Our contract spraying crews work small and sloping fields where tractors do damage, and one person has to carry, set up and fly the machine from a pickup.
We need a battery-powered agricultural spraying drone with four rotors and a 30-litre tank.

1. Volume: 1,200 a year.
2. Payload: 30 kg of liquid.
3. Power: 51.8 V nominal, from 14-cell packs that suit our chargers. Loaded hover draws no more than 9 kW and lasts at least 0.16 h on one charge.
4. Mass: 40 kg with the battery fitted and the tank empty.
5. Strength: the structure takes 335 N of lift at every rotor.
6. Transport: one person folds and unfolds it without tools, with no hand force above 100 N. Folded, it fits a space 1.2 m long, 1.0 m wide and 0.85 m high, propellers included.
7. Spraying: at least 14 L/min in total. The pilot can change droplet size in flight and see how much liquid is left.
8. Filling and cleaning: filled from either side, through openings of at least 130 x 65 mm. No more than 0.1 L stays behind after draining.
9. Turnaround: one person changes the battery without tools in under a minute.
10. Ground: it stands with a full tank on a 10 degree slope in any direction, and lands loaded on rough soil.
11. Guidance: it follows rows by satellite position and heading, keeps its height over the crop, warns of obstacles ahead and behind, and gives the pilot a forward view.
12. Environment: 0 to 40 °C, rain, dust, sun, farm chemicals and fertiliser, and washing down after each day.

# The design

**Lift sets the propellers**

Forty kilograms of machine and 30 kg of liquid ask 172 N of each rotor. With 1,092 mm propellers the disc area is 0.94 m², so the ideal power is 172^1.5 / √(2 x 1.225 x 0.94) = 1.49 kW. At 75 % rotor efficiency that is 2.0 kW at the shaft, and at 88 % motor efficiency 9.0 kW for four. A 30 Ah pack holds 1,554 Wh, which gives 0.17 h. Propellers of 914 mm would shorten the arms, but they need 1.19 times the power and leave 0.145 h, so they lose.

I drive the propellers directly, with bought 95 rpm/V outrunners rated at 2,600 W and 7 N m, 10 N m peak. At about 2,500 rpm, 2.0 kW is 7.6 N m. That is inside the power rating but above the continuous torque, a weakness I carry into the check. The two blades of each propeller swing on hardened sleeves, because a 185 g blade with its mass at, say, 0.2 m pulls about 2.5 kN in hover.

**Four long arms beside a short frame**

The arms reach 675 mm in front and 650 mm behind. Folding them down fails at once: the rear hinge stands 431 mm above the ground. Folded along the sides at one height, front and rear arms would collide, as their hinges are only about 500 mm apart.

So the side rails fall 11.5 degrees from nose to tail, which puts the front hinges 102 mm above the rear ones, and all four pins lean forward by 6.5 degrees. As they fold, the front arms rise towards the tail and the rear arms sink towards the nose, one above the other. Spread, the front arms droop and the rear ones rise by 4.4 degrees, which brings the motors within 6 mm of the same height. The tilt costs 0.3 % of the lift.

Each arm is a 50 x 46 mm carbon tube. At the socket's mouth the moment is 335 N x 0.551 m = 185 N m, on 3,480 mm³: 53 MPa. A 40 mm tube with the same wall would also be strong enough, but has half the stiffness, and the rear tubes must pass two heavy leads, a control cable, the atomizer's lead and a 12 mm hose.

At the hinge, 335 N x 0.675 m = 226 N m becomes a couple of 4.3 kN on two bushes 53 mm apart, about 45 MPa on dry-running plastic. The 10 mm pin is bent to roughly 300 MPa between bush and cheek, so it is hardened stainless steel. It stands 31 mm beside the tube's axis, which leaves the wires a way past it.

A cam lever pulls the socket against a rubber buffer with about 900 N. Because the pins lean, the lift tries to fold a front arm with 335 N x sin 6.5° x sin 47° x 0.675 m = 19 N m. With the motor's peak reaction of 10 N m that makes 470 N at the buffer, 62 mm from the pin. The castings' scatter may leave only 700 N, so the joint stays shut unless the rubber loses a third of that by setting, which is to be tested. The cam rests 1.2 mm past dead centre, and a sprung catch drops behind the lever.

**A frame that can be made square**

A welded frame would have to be straightened after welding. I use two rails and two beams of 70 x 30 x 2 mm 6061-T6 box, sawn and drilled, joined by four A356 corners. At 4,800 corners a year investment casting pays for its two wax tools, and gives cheeks, tongues and stop post in one piece; only bores, threads and bearing faces are machined.

A beam joint carries about 200 N m. Four M6 screws at 5 kN hold 4 x 5 kN x 0.2 x 26 mm = 104 N m by friction. Two 8 mm dowels 44 mm apart take the rest, about 2.2 kN each, or 230 MPa on the 1.2 mm of wall that bears. Dowel holes made separately would not line up, so they are reamed through both pieces once the frame is square and its screws are tight.

**Landing gear**

Each skid is one bent 28 x 1.5 mm tube, splayed by 7 degrees. The feet stand 651 mm apart lengthwise and 399 mm across at the narrower rear. I take a landing at three times weight: 540 N a leg, 140 mm ahead of its socket, is 76 N m, or 97 MPa in the tube. On rough soil two feet may take it all, at 194 MPa against a yield of 240; one alone would bend the tube, so the share that one foot gets has to be worked out. Cross tubes in moulded clamps keep the skids from spreading.

**Liquid that can be weighed and drained**

The tank is rotationally moulded HDPE, 3.5 mm thick, which suits 1,200 hollow pieces a year and resists the chemicals. Its floor slopes from front and rear to one outlet, where a welded tee carries strainer, drain cap and both pumps. Two lids, tilted outwards and hinged at their front ends, each close a 150 x 76 mm mouth.

Three catches press each lid 1.9 mm into its 5 mm seal. With the rear one alone, the rim would bow up halfway along its long sides and leave 18 % squeeze there, 9 % after creep, where 25 % is usual. A catch at each of these places halves the free length, so the crept rim bows not 1.45 mm but 1.45 / 16 x 32 / 9 = 0.3 mm, and (1.9 - 0.3) / 5 = 32 % remains. The side catches are let go first: the rim springs up a little, which keeps them off their ledges until the rear one opens the lid.

A float alone shows only "nearly empty", so the tank stands on four load cells. Two thumb screws reach into slots in its sides with 1 mm of play: they hold it down without carrying its weight.

Fixed nozzles tie droplet size to flow. I hang a spinning disc under each rear motor instead, where the downwash carries the spray, and set droplet size by disc speed. Each disc has its own 8 L/min pump. The price is torque: 7 L/min leaving an 82 mm disc at rim speed uses the motor's 0.15 N m at about 7,300 rpm. The full 16,000 rpm, and the finest drops, come only at lower flow.

**Power, signals and skins**

The pack slides down between two guides onto a blade socket, and a leaf latch snaps over its lug. The power board behind the rear beam feeds the arms through AWG8 leads, 44 A each at 9 kW. Front leads run inside the rails. All arm leads are tied to a lacing bar before their plugs, and the spray hoses cross behind the battery in a free loop, so folding pulls on neither.

The power, flight and spray boards are potted in hoods with sealed sockets. Two satellite aerials stand 292 mm apart for heading. Three radars look ahead, astern and down, and a camera looks forward. Covers and trays are moulded ASA, for the sun.

**Building and mending it**

Rails get their corners first, then the beams join both sides and the dowels go in. Power module, skids, arms, trays, atomizers, tank, covers, propellers and battery follow. To take an arm off, I remove the rear cover, open the arm's latch, draw its pivot pin, and unplug, untie and pull back its leads. A front arm's leads must also be cut free of the silicone that beds them at the rail's ends, and a rear arm's hose taken off. A spare rail, beam or corner must be reamed in place, since the old ones are matched sets.

**Against the brief**

- Volume: 1,200 a year is about five a working day. A rotational mould needs under an hour for each tank, so one keeps up; assembly hours are to be worked out.
- Payload: 30 kg of liquid, and about 33 L to the brim by estimate; lift to be tested.
- Mass: missed. I estimate about 43 kg with wiring. The changes below bring it to, say, 47 kg, with no cheap cure: may it exceed 40 kg if the pack, about 12 kg at 35 Ah, is carried separately?
- Power: at 73 kg loaded the hover needs about 9.6 kW, so 9 kW is missed. The 0.16 h is just reached with the pack run empty; to be tested, with no reserve. Larger propellers on longer arms must cut the power: at 77 kg loaded even 9 kW takes 1,092 x 9.6 / 9 x (77/73)^1.5 = 1,262 mm, which on the present arms would sweep over the nose cover. A 35 Ah pack must keep a fifth for landing: 9 kW x 0.16 h / 0.8 = 1.8 kWh, which is all it holds, so the hover time is to be tested.
- Motor torque: about 8 N m in loaded hover against 7 rated; heating to be tested. A burnt-out motor drops the machine, so it needs motors rated above their hover torque, to be worked out with the larger propellers and new mass.
- Strength at 335 N: the tube's 53 MPa stands against several hundred for carbon fibre, the pin's 300 against over 1,000 for hardened 420 steel, and the dowelled wall's 230 against about 350 in bearing for 6061-T6. These hold, provided the joint screws stay tight. The bushes' 45 MPa needs the maker's limit, and the cast corners and sockets need a sum that includes fatigue; the longer arms need these sums again, and a load test must confirm the whole frame.
- Folding: no tools; about 1.0 x 0.85 x 0.76 m in a space of 1.2 x 1.0 x 0.85 m, met as drawn; to be checked again with the longer arms and blades. Lever force is 40 to 85 N by estimate; to be tested.
- Spray rate: pumps rated 16 L/min together; through hoses and valves, to be tested. Droplet control and liquid reading: provided, range and accuracy to be tested.
- Openings: 150 x 76 mm against 130 x 65 mm, one each side, met. Residue: about 40 mL in the tank by estimate. The two long spray hoses would keep some 120 mL more behind their check valves and miss the 0.1 L, so their knurled nuts at the flow meter are undone by hand, and a hand pump, which still has to be added to the parts, blows each hose out through its valve. A film of, say, 0.2 mm in 2 x 1.19 m of 8 mm bore is 12 mL, and each pump keeps about 6 mL below its inlet, which makes about 64 mL in all; to be measured.
- Battery change: no tools, met; the minute to be timed.
- Slope: even with the centre of mass at 600 mm, 199/600 gives 18 degrees, met. Rough landings: to be tested.
- Guidance: all sensors fitted; flight to be tested.
- Environment: materials chosen for it; washing to be tested. The rotor motors, speed controllers, pumps, flow meter, float switch, aerials, pack and blade socket have no protection rating yet, so I must choose ones that their makers rate for washing down and for work at 40 °C. The lid seal keeps about 32 % squeeze after creep by estimate.

One more limit: four motors at peak would draw 4 x 4,425 / 51.8 = 342 A through a 300 A battery socket. The flight module's software must cap their sum at 285 A, as spraying takes another 12 A through the socket; handling there is to be tested.

I haven't drawn the larger propellers, the longer arms, the stronger motors and the 35 Ah pack into the model that follows, nor added the hand pump and the parts rated for washing down. All of them hold up its release, as does the buyer's answer on mass.

design.py (build123d, millimetres) builds the pieces and their assembly, and ends with product, the parts list, where each made piece names the folder of its shop programs. Its other words: bodies: what moves as one, the first standing still; joins: how the copies of a body hold; joints: a tree, each at 0 in the pose drawn; stops: copies that meet at the end of a range; order: each copy with the way it comes from, and how far; show: about six seconds of the product at work; limbs: a latch, tab or flap that bends as part of its piece; carries: the load of its use; yearly: how many are made in a year; spec: the ratings, loads, sizes and flows of such a product; drives: what moves each axis; tools: tool points with their payload; balances: it walks, flies, swims or balances; harnesses: wires and cables with their ends, holds and runs, cut to length; tolerances: datums, sizes and fits that matter, by piece. Part 1 of 4:

FILE: design.py
"""Four-rotor crop sprayer, 30 L. The nose points to -x, the left side is -y, the feet stand on z = 0."""
from functools import cache
from math import asin, atan2, cos, degrees, radians, sin, tan

from build123d import *


# ---------------------------------------------------------------- places
X, Y, Z = Vector(1, 0, 0), Vector(0, 1, 0), Vector(0, 0, 1)
CUT, KEEP = Mode.SUBTRACT, Mode.INTERSECT
FLIP = Rot(180, 0, 0)


def point(place, x=0, y=0, z=0):
    return (place * Pos(x, y, z)).position


def way(place, direction):
    return point(place, *direction) - place.position


def aim(at, z):
    return Location(Plane(at, z_dir=z))


def across(place):
    """The same place on the other side of the centre plane."""
    other = lambda v: Vector(v.X, -v.Y, v.Z)
    return Location(Plane(other(place.position), other(way(place, X)), other(way(place, Z))))


def pair(place):
    return [place, across(place)]


def on(frames, places):
    return [frame * place for frame in frames for place in places]


def grid(xs, ys, z=0):
    return [Pos(x, y, z) for x in xs for y in ys]


def both(size):
    return (-size, size)


def polar(r, angle):
    return (r * cos(radians(angle)), r * sin(radians(angle)))


# ---------------------------------------------------------------- sizes
PITCH = {2.5: 0.45, 3: 0.5, 4: 0.7, 5: 0.8, 6: 1, 8: 1.25, 10: 1.5}
DRAFT, SKIN = 1, 2.5  # draft and wall of the mouldings
LEAD_IN = 0.5

# Centre frame: two rails that fall to the tail, two upright beams, four corners
BOX_W, BOX_H, BOX_WALL = 30, 70, 2
RIVET_HOLE, RIVET_L, RIVET_PLAIN = {3: 5, 4: 6, 6: 9}, {3: 9, 4: 9, 6: 14}, 3.5  # rivet nuts in the box sections
RAIL_SLOPE, RAIL_HALF, RAIL_Y = 11.5, 239, 175
LEAN = 6.5  # all four hinge pins lean forward
MITRE = RAIL_SLOPE + LEAN
PIN_Y = 211
CORNER_X, CORNER_DROP, CORNER_Y, CORNER_WALL = 16, 5, 92, 7  # from the pin to the ends of rail and beam
CHEEK_IN, CHEEK_OUT, CHEEK_STOCK, CHEEK_FACED = 32, 40, 0.5, 14
FACED = (-30, -CHEEK_IN, 30, CHEEK_IN, 9)
CHEEK = [(CORNER_X, -14, 13), (CORNER_X, CORNER_Y), (-66, CORNER_Y, 8), (-91, 35, 12), (-66, -6, 12), (-38, -26, 12)]
FORK_EDGE = (Vector(*CHEEK[0][:2]) - Vector(*CHEEK[-1][:2])).normalized()
FORK_MOUTH = Plane(Vector(*CHEEK[-1][:2]) - FORK_EDGE * 15, Z.cross(FORK_EDGE), FORK_EDGE)
CHEEK_POCKETS = [[(-13, -13), (-13, 14), (-36, -19)], [(-19, 15), (-57, 15), (-41, -17)], [(-63, 15), (-74, 17), (-62, -3), (-48, -13)]]
POCKET_DEPTH, POCKET_R = 2, 2.5
TONGUE_L, TONGUE_WEB, TONGUE_PLAY = 55, 8, 0.3
TONGUE_SCREWS = [(x, z) for x in (16, 47) for z in both(21)]
TONGUE_DOWELS, DOWEL_D, DOWEL_L, DOWEL_GRIP = [(31.5, z) for z in both(22)], 8, BOX_WALL + TONGUE_WEB, 0.03  # they take the arm's 200 N m into rail and beam without slip
WIRE_WAY = (34.5, -26, 48, 2, 6)  # slot from the corner into the rail
BEAM_HALF = PIN_Y - CORNER_Y
MID = Location((16, 0, 482), (0, RAIL_SLOPE, 0))
RAILS = pair(MID * Pos(0, -RAIL_Y, 0))
FRONT, REAR = (MID * Rot(0, turn, 0) * Pos(-RAIL_HALF, 0, 0) * Rot(0, -MITRE, 0) * Pos(-CORNER_X, -PIN_Y, CORNER_DROP) for turn in (0, 180))
CORNERS = pair(FRONT) + pair(REAR)  # front left, front right, rear left, rear right
BEAMS = [Pos(c.position.X, 0, c.position.Z) for c in (FRONT, REAR)]
RAIL_TONGUE = Pos(CORNER_X, PIN_Y - RAIL_Y, -CORNER_DROP) * Rot(0, MITRE, 0)
BEAM_TONGUE = Pos(0, CORNER_Y, 0) * Rot(0, LEAN, 0) * Rot(0, 0, 90) * FLIP
RAIL_SCREWS, BEAM_SCREWS = ([t * aim((x, -BOX_W / 2, z), -Y) for x, z in TONGUE_SCREWS] for t in (RAIL_TONGUE, BEAM_TONGUE))
RAIL_DOWELS, BEAM_DOWELS = ([t * aim((x, -BOX_W / 2, z), -Y) for x, z in TONGUE_DOWELS] for t in (RAIL_TONGUE, BEAM_TONGUE))

# Arm hinge and latch: x runs out along the arm, the pin stands at +y
SPREAD, OFFSET, PIVOT_D, BUSH_D = 47, 31, 10, 12
FOLDS = (138, 138, 129, 129)
TUBE_D, TUBE_BORE = 50, 46
SOCKET_HALF, SOCKET_BACK, SOCKET_BOX, SOCKET_END, TUBE_SEAT, SLEEVE_D, SOCKET_WAY = 31, 36, 66, 124, 42, 58, 46
RING_D, RING_FROM, RING_TO, EAR_HALF, EAR_TOP, SLIT, SLIT_FROM = 64, 84, 102, 11, 36, 2, 76
KNUCKLE_R, KNUCKLE_T, KNUCKLE_FACED = 12, 12, 12
SOCKET_SCREWS = [aim(((RING_FROM + RING_TO) / 2, EAR_HALF, z), Y) for z in both(30.5)]
KEY_X = 55  # the screw that keys the tube
KEY_SCREW = aim((KEY_X, -SOCKET_HALF, 0), -Y)
LATCH_X, LATCH_Y, LINK_L, LINK_T, LINK_PIN, LEVER_PIN = 24, -49, 75, 5, 8, 5
CAM_R, CAM_THROW, CAM_PAST, LEVER_HALF, SEAT_HALF, FORK = 9, 6, 1.2, 11, 11.5, 2.8  # the cam rests past dead centre
LINK_SWING, LEVER_SWING, LINK_HALF = 15, 105, 5
SAFETY_T, SAFETY_TOOTH, SAFETY_ROOT, SAFETY_X, SAFETY_SWING = 2.8, 3, 84, (134, 144), 4  # a sprung catch drops behind the shut lever
SAFETY_SCREWS = grid([78], (-50, -40), SEAT_HALF + SAFETY_T)
BUFFER_W, BUFFER_H, BUFFER_T, BUFFER_SQUEEZE = 12, 38, 12, 2  # 80 Shore A; presses with 900 N, 700 to 1100 over the castings' scatter
POST_FACE = SOCKET_BACK - BUFFER_T + BUFFER_SQUEEZE
BUFFER = Location(Plane((POST_FACE, -30.6, 0), Y, X))
HINGE = Rot(0, 0, 180 + SPREAD) * Pos(0, -OFFSET, 0)
HINGES = [c * (FLIP if i % 2 else Pos()) * HINGE for i, c in enumerate(CORNERS)]
UPRIGHT = [Pos(), FLIP, FLIP, Pos()]  # two sockets lie upside down
PIVOTS = [h * Pos(0, OFFSET, 0) * u for h, u in zip(HINGES, UPRIGHT)]

# Motor pod: origin on the tube's axis under the motor, z in the arm's upright plane
REACH = (675, 675, 650, 650)
PODS = [Location(Plane(point(h, r), way(h, X), Z - way(h, X) * way(h, X).Z)) for h, r in zip(HINGES, REACH)]
TUBES = [p * Pos(-r, 0, 0) for p, r in zip(PODS, REACH)]
MOUNT_FROM, MOUNT_TO, MOUNT_D, MOUNT_TOP, MOUNT_T, MOUNT_HALF, PAD_Z, PAD_HALF, TUBE_END = -45, 42, 57, 35, 6, 42, -40, 11, 22
MOTOR_HOLES = grid(both(20), both(35))
MOTOR_SCREWS = [Pos(0, 0, MOUNT_TOP - MOUNT_T) * p * FLIP for p in MOTOR_HOLES]
MOUNT_SCREWS = [aim((x, PAD_HALF, -34), Y) for x in (-34, 12)]
MOUNT_KEYS = [aim((-20, s * MOUNT_D / 2, 0), Y * s) for s in both(1)]  # their ends stand in the tube, and set the rotor's axis
STALK_SCREWS = grid(both(24), both(6), PAD_Z)
STALK_WAY = 8
LAMP_SCREWS = [aim((MOUNT_TO - 8, s * MOUNT_D / 2, 0), Y * s) for s in both(1)]
MOTOR_D, MOTOR_H, STATOR_D, STACK, STACK_Z, SHAFT_D, SPIGOT_D = 122, 53, 111, 15, 22, 15, 12
BEARING_D, BEARING_W, BEARING_Z = 28, 7, (7, 35)  # 6902
MOTORS = on(PODS, [Pos(0, 0, MOUNT_TOP)])
PROP_R, BLADE_X, ROOT_R, ROOT_T, HUB_T, HUB_HALF, PLATE_T, BLADE_PIN = 546, 42, 17, 10, 13.5, 15, 4, 10
SLEEVE_L, SLEEVE_SEAT, BOLT_WASHER = 22, 4.5, 3  # a blade pulls on a hardened sleeve, on which its bolt seats
BLADE_PAD_FREE, BLADE_PAD = 2, 1.5  # a silicone pad presses the friction washers and takes up the stack's scatter
BLADE_FOLD = 94  # until the blade's neck meets the hub's block
HUB_BLOCK, HUB_H = BLADE_X - (ROOT_R - HUB_HALF * cos(radians(BLADE_FOLD))) / sin(radians(BLADE_FOLD)), HUB_T + BLADE_PAD + ROOT_T + 2
HUB_SCREWS = grid(both(14), both(9))
HUBS = [m * Pos(0, 0, MOTOR_H) * Rot(0, 0, a) for m, a in zip(MOTORS, (35, 110, 112, 50))]
BLADES = on(HUBS, [Rot(0, 0, a) * Pos(BLADE_X, 0, HUB_T + 1 + ROOT_T / 2) for a in (0, 180)])
BLADE_ROWS = [(68, 31, 0, 8), (100, 52, 13, 9), (140, 80, 19, 9), (190, 88, 17, 8), (270, 80, 12, 6.5), (360, 66, 9, 5), (450, 50, 7, 4), (515, 37, 6, 3), (PROP_R, 20, 6, 2)]  # radius, chord, pitch angle, thickness
ESC_FROM, ESC_TO, ESC_TOP, ESC_KEEL, ESC_STUB, KEEL_HALF = -195, -96, 64, (-187, -143), (-165, -153), 11
SADDLE_X, SADDLE_L, SADDLE_T, SADDLE_TOP, SADDLE_SCREW_Z, SADDLE_PITCH = -142, 68, 2, 48, 38, 50
SADDLE_SCREWS = [aim((SADDLE_X + x, s * (TUBE_D / 2 + SADDLE_T), SADDLE_SCREW_Z), Y * s) for x in both(SADDLE_PITCH / 2) for s in both(1)]
LAMP_BOARD = Location(Plane((MOUNT_TO - 2, 0, 0), Y, X))
LAMP_BOARD_FLAT, LAMP_HOLES, PCB = -2, [(-13, 5), (13, 5)], 1.6
VALVE = Pos(MOUNT_TO + 9, 0, -12)

# Atomizer: origin under the mount's pad, z upright
ARM_RISE = degrees(asin(way(PODS[2], X).Z))
HANG = Pos(0, 0, PAD_Z) * Rot(0, ARM_RISE, 0)
ATOMIZERS = on(PODS[2:], [HANG])
BRACKET_T, STALK_TOP, STALK_END, STALK_D, SPIGOT = 4, -22, -126, 26, 20
HOUSING_TOP, HOUSING_END, HOUSING_D, HOUSING_WALL, CHANNEL_X, CHANNEL_STEP, FEED_T = -150, -212, 52, 3, 35, -154, 7
DISC_D, DISC_Z, DISC_SHAFT, DISC_FLAT, SPINDLE_D, DISC_WASHER = 82, -230, 6, 2.5, 8, 1.6
STALK_PINS = [aim((0, s * r, z), Y * s) for r, z in ((16, -45), (12, -114)) for s in both(1)]
CAP_LUG = HOUSING_D / 2 + HOUSING_WALL
CAP_SCREWS = [aim((0, s * CAP_LUG, HOUSING_TOP - 5), Y * s) for s in both(1)]
SPRAY_MOTOR_SCREWS = grid([0], both(14), HOUSING_END)
HOSE_D, HOSE_BORE, BARB_L = 12, 8, 14
BRACKET_END, CAP_TOP, FEED_X = -54, -104, 15  # ends of the spigots in the stalk; outlet over the disc

# Landing gear: each skid lies in one plane, splayed about a line along the rail
SKID_D, SKID_WALL, SKID_R, SPLAY = 28, 1.5, 70, 7
SKID = MID * Pos(0, -150, 0) * Rot(90 - SPLAY, 0, 0)


def on_skid(x, z):
    n, o = way(SKID, Z), SKID.position
    return Vector(x, o.Y - (n.X * (x - o.X) + n.Z * (z - o.Z)) / n.Y, z)


def leg_top(corner, side, a, b):
    """Where the leg through a and b meets the corner's lower cheek."""
    n, o = way(corner, Z), point(corner, 0, 0, side * CHEEK_OUT)
    return a + (b - a) * ((o - a).dot(n) / (b - a).dot(n))


SKID_LINE = [on_skid(x, z) for x, z in [(-270, 484), (-556, 24), (-355, 24), (-207, 140), (92, 140), (189, 24), (402, 24), (266, 290), (266, 390)]]
LEG_WAYS = [(SKID_LINE[a] - SKID_LINE[b]).normalized() for a, b in ((1, 0), (-2, -1))]
LEGS = [Location(top, (0, -LEAN, 0)) for top in (leg_top(FRONT, -1, *SKID_LINE[:2]), leg_top(REAR, 1, *SKID_LINE[-2:]))]
LEG_D, LEG_FLANGE, LEG_SEAT, LEG_L, LEG_BOLT = 38, 7, 24, (78, 72), 52
GUSSET, GUSSET_T = [(-16, -18), (-31, -18), (-16, 76)], 6  # behind the front barrel
LEG_AXES = [Location(Plane(leg.position, way(SKID, Z), w)) for leg, w in zip(LEGS, LEG_WAYS)]  # z down the tube, x along its bolt
LEG_SCREWS = [grid(both(14), both(27), -LEG_FLANGE), grid((0, 16), (-32, 27), -LEG_FLANGE)]  # a straight driver passes the splayed barrel
SKID_PATH = [point(LEG_AXES[0], z=LEG_SEAT), *SKID_LINE[1:-1], point(LEG_AXES[1], z=LEG_SEAT)]
FEET = [Location(Plane(on_skid(x, 24), z_dir=SKID_LINE[2] - SKID_LINE[1])) for x in (-407, 244)]
FOOT_D, FOOT_L = 48, 42
TEE_Z, TEE_D, TEE_RUN, TEE_BRANCH, TEE_SEAT, TEE_BOLT, TEE_SKEW, TEE_EAR = 82, 36, 34, 58, 20, 40, 4.9, 24
TEE_BORE, TEE_GAP = SKID_D + 1, 0.15


def tee_place(low, high):
    at, up = low + (high - low) * ((TEE_Z - low.Z) / (high.Z - low.Z)), (high - low).normalized()
    return Location(Plane(at, up, up.cross(Y)))


TEES = [tee_place(SKID_LINE[a], SKID_LINE[b]) for a, b in ((2, 3), (5, 4))]
BRANCH = Rot(0, 0, -TEE_SKEW)
ALL_TEES = TEES + [across(t) * FLIP for t in TEES]
TEE_SCREWS = grid(both(20), [-TEE_EAR])

# Arm clips: origin on the folded arm's axis, square to the hinge pins
CLIP_W, CLIP_WALL, LINER_T, CLIP_WRAP = 30, 4, 4, 11.5  # the liner reaches so far past the tube's axis


def clip_place(corner, fold, along):
    return Location(point(corner * Rot(0, 0, fold) * HINGE, along), (0, -LEAN, 0))


CLIPS = [clip_place(FRONT, FOLDS[0], 176), clip_place(REAR, FOLDS[2], 190)]
CLIP_BACK = [-RAIL_Y - BOX_W / 2 - c.position.Y for c in CLIPS]  # from the arm to the rail's face
CLIP_HOLES = [[(-24, -26), (24, -42), (-24, -75), (24, -91)], [(-24, 93), (24, 77), (-24, 44), (24, 28)]]
CLIP_SCREWS = [c * aim((x, back - CLIP_WALL, z), -Y) for c, back, spots in zip(CLIPS, CLIP_BACK, CLIP_HOLES) for x, z in spots]

# Tank, lids and plumbing
TANK_WALL, TANK_R, TANK_HALF, TANK_FRONT, TANK_BACK = 3.5, 14, 178, -207, 144
SUMP_HALF, SUMP_FRONT = 148, -170  # 9 mm or more from the frame, for the moulding's scatter and bulge
SHOULDER_FRONT, SHOULDER_REAR, SHOULDER_BLEND = 568, 546, 3
ROOF_TILT = 13
LIDS = pair(Location((-29, -106, 715), (ROOF_TILT, 0, 0)))
LID_L, LID_W, LID_R, MOUTH_L, MOUTH_W, MOUTH_R, COLLAR_H = 206, 126, 30, 150, 76, 18, 11.5
GASKET_FREE, GASKET = 2, 1.6  # rubber washers, free and squeezed
COLLAR_FOAM, COLLAR_GAP, LID_FOAM, LID_GAP = 3, 2, 5, 3.1  # closed-cell foam under collar and lid, free and squeezed
COLLAR_SCREWS = grid([0], both(47)) + grid(both(79), both(36))
LID_Z, LID_H, LID_PIN = COLLAR_GAP + COLLAR_H + LID_GAP, 11, 3
LID_HINGE = (-LID_L / 2 - 6, 0, LID_Z + 3)
VENT, VENT_D = Pos(-89, 0, LID_Z + LID_H - SKIN), 6
SLOPE_ANGLE, SUMP = 27, (-85, 314.5)  # the floor falls to this line from both sides
SLOPE = Location((SUMP[0], 0, SUMP[1]), (0, -SLOPE_ANGLE, 0)) * Pos(24, 0, 0)  # the outlet; x runs up the tank's underside, z into the tank
UNION, UNION_PITCH, UNION_BORE, TEE_ARM, PUMP_DROP = 36, 2, 29, 42, 36  # M36 x 2 union threads
OUTLET = SLOPE * Pos(0, 0, -PUMP_DROP)
PUMP_FEET, METER_FEET, FOOT_T, INSERT_HEAD = [(37, 94), (37, 118)], [(x, y) for x in (138, 168) for y in both(68)], 3, 1
BOSS_D, BOSS_H = 16, 10  # spin-welded under the tank, whose floor stays unbroken
PUMP_PORT, METER_IN, METER_OUT = (34, 68, 8), (124, 48, -20), (190, 128, -16)
FLOAT, FLOAT_HOLE, FLOAT_FLANGE, OUTLET_BORE, OUTLET_HOLE, TEE_SPIGOT = SLOPE * Pos(72, 0, 0), 23, 3, 26, 30, 2.5
BOSSES = [SLOPE * Pos(x, y, 0) * FLIP for x, y in [*((x, s * y) for s in both(1) for x, y in PUMP_FEET), *METER_FEET]]

# Load cells: the rear pair on pedestals on the rails, the front pair on a shelf behind the front beam
CELL_H, CELL_EAR, CELL_PITCH = 18, 5, 44
CELL_SCREWS = grid(both(CELL_PITCH / 2), [0], CELL_EAR)
BUTTON_D, CUP_D, CUP_H, SHOE_T, SHOE_L, SHOE_IN = 20, 21.5, 4, 4, 44, 20  # the tank's shoes
CELL_Y = SUMP_HALF + SHOE_IN
REAR_CELLS = pair(Pos(106, -CELL_Y, SHOULDER_REAR - SHOE_T - CELL_H))
FRONT_CELLS = pair(Pos(TANK_FRONT + TANK_HALF - CELL_Y, -80, SHOULDER_FRONT - SHOE_T - CELL_H) * Rot(0, 0, 90))
SHOES = [Pos(point(c, z=CELL_H)) * Rot(0, 0, a) for c, a in zip(FRONT_CELLS + REAR_CELLS, (-90, -90, 0, 180))]
KEEPER_H, KEEPER_SLOT, THUMB_L = 8, 8, 40
HOLD_DOWN = RAILS[0] * aim((-8, -BOX_W / 2, 12), -Y)
KEEPERS = pair(Location(Plane((HOLD_DOWN.position.X, -SUMP_HALF, HOLD_DOWN.position.Z), X, -Y)))
SHELF = Pos(BEAMS[0].position.X + BOX_W / 2, 0, FRONT_CELLS[0].position.Z)
SHELF_LEG, SHELF_T, SHELF_HALF = 40, 4, 115
SHELF_SCREWS = [aim((SHELF_T, y, -24), X) for y in (-50, 0, 50)]
WEIGH_BOX = SHELF * Pos(20, 0, 0)
WEIGH_SCREWS = grid(both(14), [0], 3)
PEDESTAL_SCREWS = [RAILS[0] * Pos(x, 0, BOX_H / 2 + 3) for x in (76, 92)]

# Battery, guides, socket and power board
VOLTS, ROTOR_AMPS, PHASE_AMPS = 51.8, 44, 64  # hover at 9 kW
BATTERY = Pos(197, 0, 268)
BATTERY_L, BATTERY_W, BATTERY_H, RIB_W, RIB_H, PACK_SHOULDER = 94, 240, 300, 20, 7, 9
GUIDE_L, GUIDE_H, GUIDE_DEEP, GUIDE_WALL, FUNNEL_W, FUNNEL_H = 92, 72, 39, 3, 7, 14
GUIDES = pair(Location(Plane((BATTERY.position.X, -RAIL_Y + BOX_W / 2, 446), X, Y)))
GUIDE_SCREWS = grid((-36, -3), (-14, 10), GUIDE_WALL)
SOCKET = BEAMS[1] * Pos(0, 0, BOX_H / 2)
SOCKET_H, SOCKET_FEET = 56, grid([0], both(52), 5)
PACK_HEAD, LEAF_W, LEAF_T, LEAF_ROOT, LEAF_TOP, LEAF_SWING, HOOK_W, HOOK_Z = 19, 32, 3, 50, 110, 6, 16, 93  # the latch over the pack's lug, from the socket's foot
LEAF = SOCKET * Pos(PACK_HEAD, 0, 0)
LEAF_SCREWS = [aim((LEAF_T, y, 44), X) for y in both(10)]
POWER_L, POWER_W, SPACER = 170, 84, 8
POWER = BEAMS[1] * Location(Plane((BOX_W / 2 + SPACER, 0, 26), Y, X))
POWER_HOLES = [(x, y) for x in both(56) for y in (-37.5, -14)]
TAB_Y, TAB_HOLE, TABS = 30, 2.6, [(s * (20.5 + u), v) for s in both(1) for u in (0, -5.5, 5.5, 11) for v in (0, -5.5, 5.5)] + [(-4, 0), (4, 0)]  # the socket's solder tabs
POLE_PITCH, POLE_HOLE = 10.9, 5.6  # the motor outlets' pins
PIN_RINGS = {"M8 socket": (2.1, 1.3, 0.9), "M12 socket": (2.9, 1.4, 1), "M12 power socket": (3.1, 2.8, 1.8)}  # the round sockets' pins: radius, pad, hole
TAB_BLOCK = (76, 18)

# Covers and trays. Rows: x, then (y, z) of crease, chamfer, deck, step and roof edge
FRONT_RIM, REAR_RIM = 572, 445
FRONT_ROWS = [(-500, (172, 576), (155, 592), (135, 596), (120, 604), (50, 631)),
              (-430, (180, 584), (162, 604), (146, 608), (132, 617), (56, 654)),
              (-360, (186, 589), (168, 611), (150, 615), (136, 626), (60, 672)),
              (-270, (190, 592), (172, 616), (114, 627), (101, 646), (62, 689)),
              (-145, (191, 593), (173, 618), (112, 632), (99, 654), (62, 700))]
FRONT_PLAN = [(-100, 220), (-300, 215), (-448, 132), (-476, 86), (-494, 45)]
FRONT_EDGE = [(-600, FRONT_RIM), (-345, FRONT_RIM), (-335, 578), (-256, 586), (-218, 580), (-200, 563), (-100, 543)]  # lower edge: over hinge and rail
CONE, CONE_D, CONE_TOP = (-257, 146), (60, 32), 674
REAR_ROWS = [(176, (190, 527), (164, 541), (104, 545), (84, 555), (58, 566)),
             (240, (190, 521), (164, 535), (103, 541), (83, 552), (58, 563)),
             (305, (189, 507), (163, 521), (101, 530), (82, 542), (58, 555)),
             (385, (184, 476), (159, 491), (99, 505), (80, 517), (55, 530)),
             (470, (176, 432), (152, 448), (95, 466), (76, 478), (52, 491))]
REAR_PLAN = [(100, 220), (366, 220), (464, 60)]
REAR_EDGE = [(100, 503), (226, 477), (262, 478), (352, 484), (370, 470), (380, REAR_RIM), (600, REAR_RIM)]
FRONT_FLOOR, REAR_FLOOR = BEAMS[0].position.Z - BOX_H / 2 - SKIN, 345
FRONT_TOWERS = [(x, s * y, z) for x, y, z in ((-425, 56, 636), (-350, 86, 640)) for s in both(1)]  # cover screws
REAR_TOWERS = [(402, s * 42, 502) for s in both(1)]
FRONT_TRAY_SCREWS, REAR_TRAY_SCREWS = (on([b * FLIP], grid((-8, 7), both(48), BOX_H / 2 + SKIN)) for b in BEAMS)
NOSE_WEB_Y, TAIL_WEB_Y, WEB_T, WEB_PAD = 50, 56, 3, 3  # deep webs carry nose and tail from the beams
WEB_SCREWS = [BEAMS[0] * aim((-BOX_W / 2 - WEB_PAD, y, 22), -X) for y in both(NOSE_WEB_Y + 6)]
LACING = pair(REAR * FRONT.inverse() * LEGS[0] * Pos(0, LEG_SCREWS[0][1].position.Y) * Rot(0, 180, 0))  # on the rear corners' spare leg holes
LACING_FROM, LACING_TO, LACING_DROP, LACING_HALF, LACING_T = -22, 60, 64, 8, 3
TIE_SLOT, TIE_SLOTS = (4, 6), (11, 24, 40, 54)  # down the finger; a tie goes through two neighbouring slots
LACING_SCREWS = [Pos(s.position.X, 0, LACING_T) for s in LEG_SCREWS[0][::2]]

# Modules, sensors and aerials
POST_H, MODULE_L, MODULE_W, BOARD_CORNER = 6, 84, 60, 4
HOOD_ROOM, HOOD_T, POTTING, MODULE_SPACER, DAMPER_H = 12, 2, 3, 4, 8  # each board is potted into its hood from behind
MODULE_HOLES = [(x, y) for x in both(37.5) for y in both(25.5)]
FLIGHT = BEAMS[0] * Location(Plane((-BOX_W / 2 - DAMPER_H - MODULE_SPACER, 0, 1), -Y, -X))  # the inertial sensor sits on the frame, on dampers
SPRAY = Pos(356, 0, REAR_FLOOR + SKIN + POST_H + MODULE_SPACER) * Rot(0, 0, -90)
BOARDS = {"Power": POWER, "Flight": FLIGHT, "Spray": SPRAY}
BUS, PWM = ["GND", "CANH", "CANL"], ["PWM1", "PWM2", "PWM3", "PWM4"]
BIG_ROW, BIG_PITCH, SMALL_ROW, SMALL_PITCH = 19.5, 21, -22, 13
MOUTH = {"M8 socket": 24, "M12 socket": 26, "M12 power socket": 26, "Motor outlet": 22}  # height over the board
OUTLET_SPOTS = [(side, y) for y in (26, 2) for side in both(1)]  # one for each arm
SOCKETS = {  # name: kind, x, y, nets by pin
    "Power": {**{f"motor {n}": ("Motor outlet", 69 * side, y, ["GND", "VBAT"]) for n, (side, y) in enumerate(OUTLET_SPOTS, 1)},
              **{f"rotor {n}": ("M8 socket", 47 * side, y, [f"PWM{n}", *BUS]) for n, (side, y) in enumerate(OUTLET_SPOTS, 1)},
              "trunk": ("M12 socket", -24, 12.5, ["+12V", *BUS, *PWM]), "spray feed": ("M12 power socket", 0, 10, ["VSPRAY", None, "GND", None]),
              "flight feed": ("M8 socket", 24, 14, ["+12V_FC", "GND", None]), "spray bus": ("M8 socket", -26, -8, ["+12V", *BUS]), "terrain radar": ("M8 socket", 26, -8, ["VTERRAIN", *BUS])},
    "Flight": {"trunk": ("M12 socket", BIG_PITCH, BIG_ROW, ["+12V", *BUS, *PWM]), "radio": ("M12 socket", 0, BIG_ROW, ["VRADIO", "GND", "TX1", "RX1", "D+", "D-", None, None]),
               **{name: ("M8 socket", k * SMALL_PITCH, SMALL_ROW, nets) for k, (name, nets) in enumerate(
                   (("flight feed", ["+12V_FC", "GND", None]), ("RTK receiver", ["VRTK", "GND", "TX2", "RX2"]), ("camera", ["VCAMERA", "GND", "D+", "D-"]),
                    ("front radar", ["VAHEAD", *BUS]), ("weighing box", ["VWEIGH", *BUS])), -2)}},
    "Spray": {"spray feed": ("M12 power socket", 0, BIG_ROW, ["VSPRAY", None, "GND", None]),
              **{f"atomizer {n}": ("M12 power socket", -x, BIG_ROW, [f"VDISC{n}", f"DISC{n}", "GND", None]) for n, x in enumerate(both(BIG_PITCH), 1)},
              **{name: ("M8 socket", k * SMALL_PITCH, SMALL_ROW, nets) for k, (name, nets) in enumerate(
                  (("pump 2", ["VPUMP2", "GND", "PUMP2"]), ("spray bus", ["+12V", *BUS]), ("rear radar", ["VASTERN", *BUS]),
                   ("meter", ["VMETER", "GND", "FLOW1", "FLOW2", "LEVEL", "GND"]), ("pump 1", ["VPUMP1", "GND", "PUMP1"])), -2)}}}
SOCKET_LIST = {kind: [(b, name) for b in SOCKETS for name, row in SOCKETS[b].items() if row[0] == kind] for kind in MOUTH}
BREATHER = FLIGHT * Pos(-BIG_PITCH, BIG_ROW, PCB)  # lets the air's pressure in to the barometer
RADIO, RTK = (Pos(-292, y, FRONT_FLOOR + SKIN) for y in both(80))
UNIT_SCREWS = grid(both(12), [0], -SKIN)
CAMERA = Pos(-380, 78, FRONT_FLOOR)  # beside the forward radar, behind its face
RADAR_W, RADAR_T, RADAR_PITCH, ANGLE_T, ANGLE_L, ANGLE_FOOT = 70, 18, 40, 4, 58, 30
RADAR_ANGLES = [Pos(-385, 0, FRONT_FLOOR) * Rot(0, 0, 180), Pos(406, 0, REAR_FLOOR)]
RADAR_SEAT = Location(Plane((0, 0, -38), Y, X))
RADARS = [*on(RADAR_ANGLES, [RADAR_SEAT]), Pos(332, 0, REAR_FLOOR) * FLIP]  # ahead, astern, and terrain, 30 degrees clear of the skids
RADAR_SCREWS, CAMERA_SCREWS = grid(both(RADAR_PITCH / 2), [0]), grid([0], both(11), SKIN)
ANGLE_SCREWS = grid([-21], both(16), SKIN)
GROMMETS, GROMMET_HOLE = [Pos(-372, -38, FRONT_FLOOR), Pos(-372, 38, FRONT_FLOOR), *grid([311], both(45), REAR_FLOOR)], 14
WEEP = (Pos(360, 49, REAR_FLOOR), 4)  # drains the rear tray
WHIPS = pair(Pos(-262, -60, FRONT_FLOOR))
BAR_T, BAR_POST, AERIAL_STUD = 4, 16, 8.5
AERIAL_BAR = Pos(CONE[0], 0, BEAMS[0].position.Z + BOX_H / 2 + BAR_POST)
BAR_SCREWS = grid([BEAMS[0].position.X - CONE[0]], both(56), BAR_T)


# ---------------------------------------------------------------- sketches and features
def xy(z=0):
    return Plane.XY.offset(z)


def xz(y=0):
    return Plane.XZ.offset(-y)


def yz(x=0):
    return Plane.YZ.offset(x)


def outline(corners, r=0):
    """A polygon; a third number at a corner is its radius."""
    flat = [tuple(c[:2]) for c in corners]
    if sum(a[0] * b[1] - a[1] * b[0] for a, b in zip(flat, flat[1:] + flat[:1])) < 0:
        flat.reverse()
    with BuildSketch() as s:
        Polygon(*flat, align=None)
        for c in corners:
            if radius := c[2] if len(c) > 2 else r:
                fillet(s.vertices().sort_by_distance((c[0], c[1], 0))[0], radius)
    return s.sketch


def span(x0, y0, x1, y1, r=0):
    return outline([(x0, y0), (x1, y0), (x1, y1), (x0, y1)], r)


def oblong(w, h, r=0):
    return span(-w / 2, -h / 2, w / 2, h / 2, r)


def disc(d, x=0, y=0, bore=0):
    with BuildSketch() as s:
        with Locations((x, y)):
            Circle(d / 2)
            if bore:
                Circle(bore / 2, mode=CUT)
    return s.sketch


def slot(between, d):
    with BuildSketch() as s:
        SlotCenterToCenter(between, d)
    return s.sketch


def hexagon(flats):
    with BuildSketch() as s:
        RegularPolygon(flats / 2, 6, major_radius=False)
    return s.sketch


def whole(half):
    """An outline from its half on the +y side."""
    return [*half, *((c[0], -c[1], *c[2:]) for c in reversed(half))]


def inset(corners, wall):
    """The corners of a polygon moved inward by wall."""
    p = [Vector(*c[:2]) for c in corners]
    turn = 1 if sum(a.cross(b).Z for a, b in zip(p, p[1:] + p[:1])) > 0 else -1
    normals = [Z.cross(b - a).normalized() * turn for a, b in zip(p, p[1:] + p[:1])]
    return [tuple(c + (m + n) * (wall / (1 + m.dot(n))))[:2] for c, m, n in zip(p, normals[-1:] + normals, normals)]


def along_x(sketch, x0, x1, mode=Mode.ADD, taper=0):
    return pulled(yz(x0), sketch, x1 - x0, mode, taper)


def along_y(sketch, y0, y1, mode=Mode.ADD, taper=0):
    return pulled(xz(y0), sketch, y0 - y1, mode, taper)


def along_z(sketch, z0, z1, mode=Mode.ADD, taper=0):
    return pulled(xy(z0), sketch, z1 - z0, mode, taper)


def pulled(plane, sketch, amount, mode=Mode.ADD, taper=0):
    """Extrudes a sketch from a plane; with taper it narrows on its way."""
    faces = [f if amount > 0 else -f for f in (plane * sketch).faces()]
    return extrude(faces, abs(amount), taper=taper, mode=mode)


def turned(profile, place=Pos(), mode=Mode.ADD):
    """Revolves (radius, z) corners about the z axis of a place."""
    return revolve(place * (Plane.XZ * outline(profile)), Axis(place.position, way(place, Z)), mode=mode)


def rod(place, d, z0, z1, mode=Mode.ADD, taper=0):
    end = d / 2 - abs(z1 - z0) * tan(radians(taper))
    return turned([(0, z0), (d / 2, z0), (end, z1), (0, z1)], place, mode)


def hole(place, d, depth, kind="drill", blind=False, lead=0):
    """A hole down the -z of a place: drilled, reamed or tapped; lead is the chamfer at its mouth."""
    return dict(place=place, d=d, depth=depth, kind=kind, blind=blind, lead=lead)


def under(screws, grip, d, depth, kind="drill", frame=Pos(), blind=False, lead=0):
    """The holes that screws meet after grip mm, in the coordinates of the piece at frame."""
    return [hole(frame.inverse() * s * Pos(0, 0, -grip), d, depth, kind, blind, lead) for s in screws]


def drill(holes):
    with BuildPart(mode=CUT) as tools:
        for h in holes:
            r, deep = h["d"] / 2, h["depth"]
            profile = [(0, 0), *([(r + h["lead"], 0)] if h["lead"] else []), (r, -h["lead"]), (r, -deep)]
            if h["blind"] and h["kind"] == "tap":
                r -= PITCH[h["d"]] / 2
                profile += [(r, -deep), (r, -(deep := deep + 3 * PITCH[h["d"]]))]
            turned([*profile, (0, -deep - 0.6 * r * h["blind"])], h["place"])
    add(tools.part, mode=CUT)


def sides(places):
    return [*places, *map(across, places)]


def at_corners(places):
    return sides(on([FRONT, REAR], places))


def mirrored(piece, plane=Plane.XZ):
    with BuildPart() as p:
        add(piece)
        mirror(about=plane, mode=Mode.REPLACE)
    return p.part


def hose(a, a_way, b, b_way, grip=BARB_L):
    """A hose between two barbs, straight over each of them."""
    with BuildPart() as p:
        with BuildLine() as path:
            Line(a, a + a_way * grip)
            Spline(a + a_way * grip, b - b_way * grip, tangents=(a_way, b_way))
            Line(b - b_way * grip, b)
        sweep(Plane(a, z_dir=a_way) * disc(HOSE_D, bore=HOSE_BORE), path.wire())
    return p.part


# ---------------------------------------------------------------- centre frame
def box_section():
    with BuildSketch() as s:
        RectangleRounded(BOX_W, BOX_H, BOX_WALL)
        Rectangle(BOX_W - 2 * BOX_WALL, BOX_H - 2 * BOX_WALL, mode=CUT)
    return s.sketch


def seats(*rows):
    """Where screws meet the frame: rows of (screws, grip)."""
    return [s * Pos(0, 0, -grip) for screws, grip in rows for s in screws]


RAIL_RIVETS = seats((CLIP_SCREWS, CLIP_WALL), (PEDESTAL_SCREWS, 3), (on(GUIDES[:1], GUIDE_SCREWS), GUIDE_WALL))
BEAM_RIVETS = [seats((FRONT_TRAY_SCREWS, SKIN), (WEB_SCREWS, WEB_PAD), (on([SHELF], SHELF_SCREWS), SHELF_T), (on([AERIAL_BAR], BAR_SCREWS), BAR_T + BAR_POST)),
               seats((REAR_TRAY_SCREWS, SKIN), (on([SOCKET], SOCKET_FEET), 5))]
BOARD_RIVETS = [seats(([FLIGHT * Pos(*h) for h in MODULE_HOLES], MODULE_SPACER + DAMPER_H)), seats(([POWER * Pos(*h) for h in POWER_HOLES], SPACER))]


@cache
def rivet_nut(m):  # as upset behind the wall; its thin head lies flush
    r = RIVET_HOLE[m] / 2
    with BuildPart() as p:
        turned([(m / 2 + 0.3, 0), (r, 0), (r, -BOX_WALL), (r + 1, -BOX_WALL, 0.5), (r + 1, -RIVET_PLAIN, 0.5), (r, -RIVET_PLAIN), (r, -RIVET_L[m]),
                (m / 2, -RIVET_L[m]), (m / 2, -RIVET_PLAIN), (m / 2 + 0.3, -RIVET_PLAIN)])
    return p.part


def rail_holes(side):
    mine = lambda screws: [across(s) if side else s for s in screws]
    return [*under(mine(on([FRONT, REAR], RAIL_SCREWS)), 0, 6.6, BOX_WALL, frame=RAILS[side]), *under(mine(RAIL_RIVETS), 0, RIVET_HOLE[4], BOX_WALL, frame=RAILS[side]),
            *under(mine([HOLD_DOWN]), 0, RIVET_HOLE[6], BOX_WALL, frame=RAILS[side]), *under(mine([HOLD_DOWN * Pos(0, 0, -BOX_W) * FLIP]), 0, 6.2, BOX_WALL, frame=RAILS[side])]


def rail_dowel_holes(side):
    """Drilled and reamed through rail and tongue together, once the frame is screwed tight in its jig"""
    dowels = [across(d) if side else d for d in on([FRONT, REAR], RAIL_DOWELS)]
    return under(dowels, 0, DOWEL_D - DOWEL_GRIP, BOX_WALL, "ream", RAILS[side], lead=LEAD_IN)


def rail(side):
    skew = 40 * tan(radians(MITRE))
    with BuildPart() as p:
        along_x(box_section(), *both(RAIL_HALF + 20))
        along_y(outline([(-RAIL_HALF + skew, -40), (RAIL_HALF + skew, -40), (RAIL_HALF - skew, 40), (-RAIL_HALF - skew, 40)]), -20, 20, KEEP)
        drill(rail_holes(side) + rail_dowel_holes(side))
    return p.part


def make_left_rail():
    return rail(0)


def make_right_rail():
    return rail(1)


def beam_holes(end):
    rows = [(sides(on([CORNERS[2 * end]], BEAM_SCREWS)), 6.6), (BEAM_RIVETS[end], RIVET_HOLE[4]), (BOARD_RIVETS[end], RIVET_HOLE[3])]
    return [h for places, d in rows for h in under(places, 0, d, BOX_WALL, frame=BEAMS[end])]


def beam_dowel_holes(end):
    """Drilled and reamed through beam and tongue together, once the frame is screwed tight in its jig."""
    return under(sides(on([CORNERS[2 * end]], BEAM_DOWELS)), 0, DOWEL_D - DOWEL_GRIP, BOX_WALL, "ream", BEAMS[end], lead=LEAD_IN)


def beam(end):
    with BuildPart() as p:
        along_y(box_section(), *both(BEAM_HALF))
        drill(beam_holes(end) + beam_dowel_holes(end))
    return p.part


def make_front_beam():
    return beam(0)


def make_rear_beam():
    return beam(1)


@cache
def corner_casting():
    """Two cheeks joined by an angled wall and a stop post, with a tongue for the rail and one for the beam."""
    w, h = BOX_W / 2 - BOX_WALL, BOX_H / 2 - BOX_WALL - TONGUE_PLAY
    channel = outline(whole([(-w, h), (w - 2 * TONGUE_PLAY, h), (w - 2 * TONGUE_PLAY, h - 5), (TONGUE_WEB - w, h - 5, 2)]))
    inner_x, inner_y, rail_face = CORNER_X - CORNER_WALL, CORNER_Y - CORNER_WALL, PIN_Y - RAIL_Y - BOX_W / 2
    with BuildPart() as p:
        pulled(RAIL_TONGUE * yz(-15).location, channel, TONGUE_L + 15)
        split(bisect_by=yz(CORNER_X))
        pulled(BEAM_TONGUE * yz().location, channel, TONGUE_L)
        for s in both(1):
            along_z(outline(CHEEK), s * (CHEEK_IN - CHEEK_STOCK), s * CHEEK_OUT)
            for pocket in CHEEK_POCKETS:
                along_z(outline(pocket, POCKET_R), s * CHEEK_OUT, s * (CHEEK_OUT - POCKET_DEPTH), CUT)
            pulled(FORK_MOUTH, outline([(-3, s * (CHEEK_IN - 1)), (6, s * (CHEEK_IN - 1)), (-3, s * (CHEEK_IN + 3))]), 80, CUT)  # lead-in for the knuckles
        along_z(outline([(inner_x, rail_face, 3), (CORNER_X, rail_face), (CORNER_X, CORNER_Y), (-19, CORNER_Y), (-19, inner_y, 3), (inner_x, inner_y, 4)]), *both(CHEEK_IN))
        post = LATCH_Y + 15 * sin(radians(LINK_SWING)) + 7 * cos(radians(LINK_SWING))  # the link's heel stops on this face
        along_z(HINGE * outline([(10, post, 1), (POST_FACE, post, 1), (POST_FACE, -24, 1), (16, -24, 6), (10, -29, 3)]), *both(CHEEK_IN))
        along_x(span(*WIRE_WAY), inner_x, CORNER_X, CUT)
    return p.part


def corner_holes():
    legs = [under(on([LEGS[end]], on(LEG_SCREWS[end], [FLIP])), LEG_FLANGE, 5, CHEEK_OUT - CHEEK_IN + CHEEK_STOCK, "tap", CORNERS[2 * end]) for end in (0, 1)]
    pins = [hole(at * face * Pos(0, 0, CHEEK_OUT), d, depth, "ream", lead=LEAD_IN)
            for at, d in ((Pos(), PIVOT_D), (HINGE * Pos(LATCH_X, LATCH_Y), LINK_PIN - DOWEL_GRIP)) for face, depth in ((FLIP, 10), (Pos(), 2 * CHEEK_OUT))]
    return [*pins, *under(RAIL_SCREWS + BEAM_SCREWS, BOX_WALL, 6, TONGUE_WEB, "tap"), *legs[0], *legs[1]]


def corner_dowel_holes():
    """The dowel holes of rail and beam, where they go on through the tongues."""
    return under(RAIL_DOWELS + BEAM_DOWELS, BOX_WALL, DOWEL_D - DOWEL_GRIP, TONGUE_WEB, "ream")


@cache
def make_corner_a():
    """Front left; turned over, rear left."""
    with BuildPart() as p:
        add(corner_casting())
        along_y(span(*FACED), -40, CHEEK_FACED, CUT)  # faces for the bushes' flanges
        drill(corner_holes() + corner_dowel_holes())
    return p.part


def make_corner_b():
    return mirrored(make_corner_a())


# ---------------------------------------------------------------- arm hinge and latch
CAM = (LATCH_X + LINK_L - CAM_THROW, LATCH_Y - CAM_PAST)
CAM_SEAT = CAM[0] - CAM_R


def knuckle_face():
    return span(-2 * KNUCKLE_R, 0, KNUCKLE_FACED, 2 * OFFSET)

@cache
def socket_casting():
    with BuildPart() as p:
        along_x(oblong(2 * SOCKET_HALF, 2 * SOCKET_HALF, 10), SOCKET_BACK, SOCKET_BOX)
        along_x(disc(SLEEVE_D), SOCKET_BOX, SOCKET_END)
        along_x(disc(RING_D), RING_FROM, RING_TO)
        along_y(span(RING_FROM, -EAR_TOP, RING_TO, EAR_TOP, 3.5), *both(EAR_HALF))
        for seat in SOCKET_SCREWS:
            rod(seat, 9.2, 0, 15, CUT)
        for s in both(1):
            knuckle = [(-KNUCKLE_R, OFFSET + KNUCKLE_R + 2, KNUCKLE_R - 1), (-KNUCKLE_R, OFFSET - 8, KNUCKLE_R - 1), (SOCKET_BACK, 2), (60, 2), (60, SOCKET_HALF)]
            along_z(outline(knuckle), s * (SOCKET_HALF - KNUCKLE_T), s * SOCKET_HALF)
            along_z(outline(knuckle) & knuckle_face(), s * SOCKET_HALF, s * (SOCKET_HALF + CHEEK_STOCK))
            with BuildSketch(xy(s * FORK)):  # forked seat of the cam, with a lip that keeps it in
                add(outline([(64, -SOCKET_HALF + 6), (72, LATCH_Y - 8, 4), (CAM_SEAT + 2, LATCH_Y - 8), (CAM_SEAT + 2, CAM[1]), (CAM_SEAT, CAM[1]), (CAM_SEAT, -SOCKET_HALF + 6)]))
                add(disc(2 * CAM_R, *CAM), mode=CUT)
            extrude(amount=s * (SEAT_HALF - FORK))
        along_z(span(70, LATCH_Y + LINK_HALF + 0.1, CAM_SEAT, -SOCKET_HALF + 6), *both(FORK))  # the link lies on this floor, so the cam can't roll inward
        along_z(outline([(SOCKET_BACK, -28), (SOCKET_BACK, -37), (SOCKET_BACK + 4, -37), (SOCKET_BACK + 11, -28)]), *both(BUFFER_H / 2 + 1))  # land for the buffer
        with BuildSketch(xz(SOCKET_HALF)):  # side web between the knuckles, notched at the pin
            add(span(8, -SOCKET_HALF + 2, SOCKET_BACK + 2, SOCKET_HALF - 2))
            add(disc(26, 5), mode=CUT)
        extrude(amount=5)
        along_x(disc(SOCKET_WAY), SOCKET_BACK - 30, SOCKET_END, CUT)
    return p.part


def socket_holes():
    return [*under(SOCKET_SCREWS, 0, 5.5, EAR_HALF), *under(SOCKET_SCREWS, EAR_HALF, 5, EAR_HALF, "tap"), hole(KEY_SCREW, 5, 9, "tap"),
            *under(SAFETY_SCREWS, SAFETY_T, 3, 2 * SEAT_HALF, "tap")]


def make_arm_socket():
    with BuildPart() as p:
        add(socket_casting())
        along_x(disc(TUBE_D), TUBE_SEAT, SOCKET_END, CUT)  # seat of the 50 mm tube
        chamfer(p.edges().filter_by(GeomType.CIRCLE).group_by(Axis.X)[-1].sort_by(SortBy.RADIUS)[0], 0.5)
        along_z(span(SLIT_FROM, -SLIT / 2, SOCKET_END, SLIT / 2), *both(EAR_TOP), CUT)
        for s in both(1):
            along_z(knuckle_face(), s * SOCKET_HALF, s * CHEEK_IN, CUT)  # faces for the bushes' flanges
        rod(Pos(0, OFFSET), BUSH_D, *both(SOCKET_HALF), CUT)  # H7 for the bushes
        drill(socket_holes())
    return p.part


PIN_HEAD, PIN_HEAD_H, PIN_FLATS, PIN_THREAD, PIN_L, PIN_PLAY, PIN_RELIEF = 16, 4, 13, 8, 94, 0.04, (6.2, 2.5)
PIN_GRIP, PIN_UNDERCUT = 2 * CHEEK_OUT - 0.5, (9.4, 2)  # the grinding wheel runs out into the undercut


def make_pivot_pin():
    r, neck, m = (PIVOT_D - PIN_PLAY) / 2, PIN_RELIEF[0] / 2, PIN_THREAD / 2
    with BuildPart() as p:
        turned([(0, PIN_HEAD_H), (PIN_HEAD / 2, PIN_HEAD_H), (PIN_HEAD / 2, 0), (PIN_UNDERCUT[0] / 2, 0), (PIN_UNDERCUT[0] / 2, -PIN_UNDERCUT[1]), (r, -PIN_UNDERCUT[1]),
                (r, 0.5 - PIN_GRIP), (r - 0.5, -PIN_GRIP), (neck, -PIN_GRIP), (neck, -PIN_GRIP - PIN_RELIEF[1]), (m, -PIN_GRIP - PIN_RELIEF[1]), (m, 1 - PIN_L), (m - 1, -PIN_L), (0, -PIN_L)])
        along_z(oblong(PIN_HEAD + 2, PIN_FLATS), -PIN_L, PIN_HEAD_H, KEEP)
    return p.part


def link_outline():
    return outline([(-15, 7), (-15, 0, 3), (-6, -9, 6), (8, -9, 10), (20, -LINK_HALF, 10), (LINK_L - 14, -LINK_HALF, 10), (LINK_L - 6, -6.5, 6), (LINK_L + 6.5, -6.5, 6),
                    (LINK_L + 6.5, 6.5, 6), (LINK_L - 6, 6.5, 6), (LINK_L - 14, LINK_HALF, 10), (20, LINK_HALF, 10), (6, 9, 10), (-4, 9, 10)])


def link_holes():
    return [hole(Pos(x, 0, LINK_T), d + 0.05, LINK_T, "ream") for x, d in ((0, LINK_PIN), (LINK_L, LEVER_PIN))]


def make_latch_link():
    with BuildPart() as p:
        along_z(link_outline(), 0, LINK_T)
        drill(link_holes())
    return p.part


LEVER_NOSE, LEVER_FORK, LEVER_BACK = -LATCH_Y - SLEEVE_D / 2, 9, 7  # shut, its nose lies on the socket's sleeve


def lever_casting():
    with BuildPart() as p:
        with BuildSketch():
            add(disc(2 * CAM_R, -CAM_THROW, -CAM_PAST))
            add(outline([(-CAM_THROW, -CAM_PAST - CAM_R), (8, -CAM_PAST - CAM_R, 12), (30, LEVER_BACK, 15), (66, LEVER_BACK, 15), (78, 2, 1.5), (80, 6, 1.5),
                         (67, 12, 15), (26, 14, 2), (25, LEVER_NOSE, 1), (19, LEVER_NOSE, 1), (17, 10, 3), (-CAM_THROW, CAM_R - CAM_PAST)]))
        extrude(amount=LEVER_HALF, both=True)
        along_z(span(-20, -20, LEVER_FORK, 20), *both(FORK), CUT)
    return p.part


def lever_holes():
    return [hole(Pos(0, 0, LEVER_HALF), LEVER_PIN - DOWEL_GRIP, 2 * LEVER_HALF, "ream")]


def make_latch_lever():
    with BuildPart() as p:
        add(lever_casting())
        drill(lever_holes())
    return p.part


def make_safety_catch():
    """A leaf beside the lever: the closing lever lifts its tooth, and only a thumb lifts it again"""
    face, (x0, x1), top = LATCH_Y + LEVER_BACK - 0.5, SAFETY_X, SEAT_HALF + SAFETY_T
    with BuildPart() as p:
        along_z(outline([(73, -36), (73, -54), (x1 + 12, -54), (x1 + 12, -45), (x1, -39), (SAFETY_ROOT, -36)], 3), SEAT_HALF, top, taper=DRAFT)
        with BuildPart():
            along_z(span(x0, face - 9, x1, face), SEAT_HALF, SEAT_HALF - SAFETY_TOOTH, taper=0.6)
            along_x(outline([(face + 1, SEAT_HALF), (face + 1, SEAT_HALF - SAFETY_TOOTH - 1), (face - 8, SEAT_HALF)]), x0, x1, KEEP)
        for s in SAFETY_SCREWS:
            rod(s, 3.2, 0, -SAFETY_T, CUT)
    return p.part


def make_latch_buffer():
    with BuildPart() as p:
        along_z(oblong(BUFFER_W, BUFFER_H, 2), 0, BUFFER_T)
    return p.part


def arm_tube(left):
    reach = REACH[left]
    with BuildPart() as p:
        along_x(disc(TUBE_D, bore=TUBE_BORE), TUBE_SEAT, reach + TUBE_END)
        for i in (left, left + 1):
            drill(under([HINGES[i] * KEY_SCREW], 0, 5.2, 10, frame=TUBES[i]))
        drill(under(on([Pos(reach, 0)], MOUNT_KEYS), 0, 4.1, 8))
        along_z(span(reach + ESC_KEEL[0] - 0.2, -KEEL_HALF - 0.2, reach + ESC_KEEL[1] + 0.2, KEEL_HALF + 0.2, 3), 0, TUBE_D, CUT)  # keys the controller
        if left:
            along_z(disc(16, reach), 0, -TUBE_D, CUT)  # for the atomizer's lead
    return p.part


def make_front_arm_tube():
    return arm_tube(0)


def make_rear_arm_tube():
    return arm_tube(2)


@cache
def clip(end):
    """A jaw on a ribbed standard, drafted both ways from the middle of its width."""
    back, spots = CLIP_BACK[end], CLIP_HOLES[end]
    r = TUBE_D / 2 + LINER_T
    top, low = max(z for _, z in spots), min(z for _, z in spots)
    stand = [[(8, -r - 1), polar(r + 1.5, -54), (r - 4, -16), (back - 1, -28), (back - 1, low + 10), (back - 12, low + 10)],
             [(9, r - 0.5), polar(r + 1.5, 48), (r - 0.5, 12), (back - 1, 36), (back - 1, top - 8), (back - 24, top - 8)]][end]
    a, b, c, d = spots
    with BuildPart() as p:
        for half in both(CLIP_W / 2):
            along_x(outline(stand), 0, half, taper=DRAFT)
            along_x(outline(inset(stand, CLIP_WALL - 1)), half, half / 10, CUT, DRAFT)
            for s in both(1):
                along_x(outline([(-CLIP_WRAP, s * (r - 2)), (-28, s * (r + 2)), (-28, s * (r + 5)), (3 - CLIP_WRAP, s * (r + 1.5))]), 0, half, taper=DRAFT)
        with BuildPart():
            turned([(r + 0.2, -CLIP_W / 2), (r + CLIP_WALL - 0.2, -CLIP_W / 2), (r + CLIP_WALL, 0), (r + CLIP_WALL - 0.2, CLIP_W / 2), (r + 0.2, CLIP_W / 2), (r, 0)], aim((0, 0, 0), X))
            along_z(outline([(-20, -CLIP_WRAP - 0.6), (0, -CLIP_WRAP - 1), (20, -CLIP_WRAP - 0.6), (20, -50), (-20, -50)]), -50, 50, CUT)
        with BuildPart():
            along_y(outline(inset([a, (0, a[1] + 0.5), b, d, (0, d[1] - 0.5), c], -7), 6), back - CLIP_WALL - 0.3, back, taper=2)
            along_z(outline([(-48, back - CLIP_WALL + 0.25), (0, back - CLIP_WALL - 0.25), (48, back - CLIP_WALL + 0.25), (48, back), (-48, back)]), -120, 120, KEEP)
        for x, z in spots:
            along_y(disc(4.5, x, z), back - CLIP_WALL - 1, back, CUT)
    return p.part


def make_left_high_clip():
    return clip(0)


def make_right_high_clip():
    return mirrored(clip(0))


def make_left_low_clip():
    return clip(1)


def make_right_low_clip():
    return mirrored(clip(1))


def liner_section():
    with BuildSketch() as s:
        add(disc(TUBE_D + 2 * LINER_T, bore=TUBE_D))
        add(span(-40, -40, -CLIP_WRAP, 40), mode=CUT)
    return s.sketch


LINER_W = 24


def make_clip_liner():
    with BuildPart() as p:
        along_x(liner_section(), *both(LINER_W / 2))
    return p.part


# ---------------------------------------------------------------- landing gear
def leg_axis(end):
    return LEGS[end].inverse() * LEG_AXES[end]


@cache
def leg_casting(end):
    axis, xs = leg_axis(end), [s.position.X for s in LEG_SCREWS[end]]
    with BuildPart() as p:
        rod(axis, LEG_D, -20, LEG_L[end])
        for s in both(1):
            rod(axis * aim((0, 0, LEG_BOLT), X * s), 19, LEG_D / 2 - 4, LEG_D / 2 + 1, taper=20)
        for z in (LEG_L[end] - 8, LEG_L[end] - 3) if end else ():  # beads round the rear barrel
            turned([(LEG_D / 2 - 1, z - 2.5), (LEG_D / 2 + 1.2, z - 0.7), (LEG_D / 2 + 1.2, z + 0.7), (LEG_D / 2 - 1, z + 2.5)], axis)
        if not end:
            pulled(axis * yz(-GUSSET_T / 2).location, outline(GUSSET), GUSSET_T)
        split(bisect_by=Plane.XY, keep=Keep.BOTTOM)
        along_z(span(min(xs) - (17, 15)[end], LEG_SCREWS[end][0].position.Y - 7, max(xs) + (24, 8)[end], 34, 7), 0, -LEG_FLANGE)
        rod(axis, SKID_D + 0.3, LEG_SEAT, LEG_L[end], CUT)
        rod(axis, SKID_D - 3, -25, LEG_SEAT, CUT)
    return p.part


def leg_bolt(end):
    return LEG_AXES[end] * aim((LEG_D / 2 + 1, 0, LEG_BOLT), X)


def leg_holes(end):
    return [*(hole(s * Pos(0, 0, LEG_FLANGE), 5.5, LEG_FLANGE) for s in LEG_SCREWS[end]), *under([leg_bolt(end)], 0, 6.2, LEG_D + 2, frame=LEGS[end])]


@cache
def leg_socket(end):
    with BuildPart() as p:
        add(leg_casting(end))
        drill(leg_holes(end))
    return p.part


def make_front_left_leg_socket():
    return leg_socket(0)


def make_front_right_leg_socket():
    return mirrored(leg_socket(0))


def make_rear_left_leg_socket():
    return leg_socket(1)


def make_rear_right_leg_socket():
    return mirrored(leg_socket(1))


def skid_corners():
    return [point(SKID.inverse(), *c) for c in SKID_PATH]


def skid_holes():
    return under([leg_bolt(0), leg_bolt(1)], 4, 6.2, SKID_D + 4, frame=SKID)


def make_skid():
    corners = [tuple(c)[:2] for c in skid_corners()]
    with BuildPart() as p:
        with BuildLine() as path:
            FilletPolyline(*corners, radius=SKID_R)
        sweep(Plane(corners[0], z_dir=Vector(corners[1]) - Vector(corners[0])) * disc(SKID_D, bore=SKID_D - 2 * SKID_WALL), path.wire())
        drill(skid_holes())
    return p.part


TEE_BOLT_AT = BRANCH * Pos(0, TEE_BOLT, TEE_D / 2 + 0.5)
CROSS_TUBES = [Pos(t.position.X, 0, t.position.Z) for t in TEES]


def cross_tube_half(end):
    return round(-TEES[end].position.Y - TEE_SEAT - 1)


def cross_tube_holes(end):
    return under(sides([TEES[end] * TEE_BOLT_AT]), 3, 4.5, SKID_D + 3, frame=CROSS_TUBES[end])


def cross_tube(end):
    with BuildPart() as p:
        along_y(disc(SKID_D, bore=SKID_D - 2 * SKID_WALL), *both(cross_tube_half(end)))
        drill(cross_tube_holes(end))
    return p.part


def make_front_cross_tube():
    return cross_tube(0)


def make_rear_cross_tube():
    return cross_tube(1)
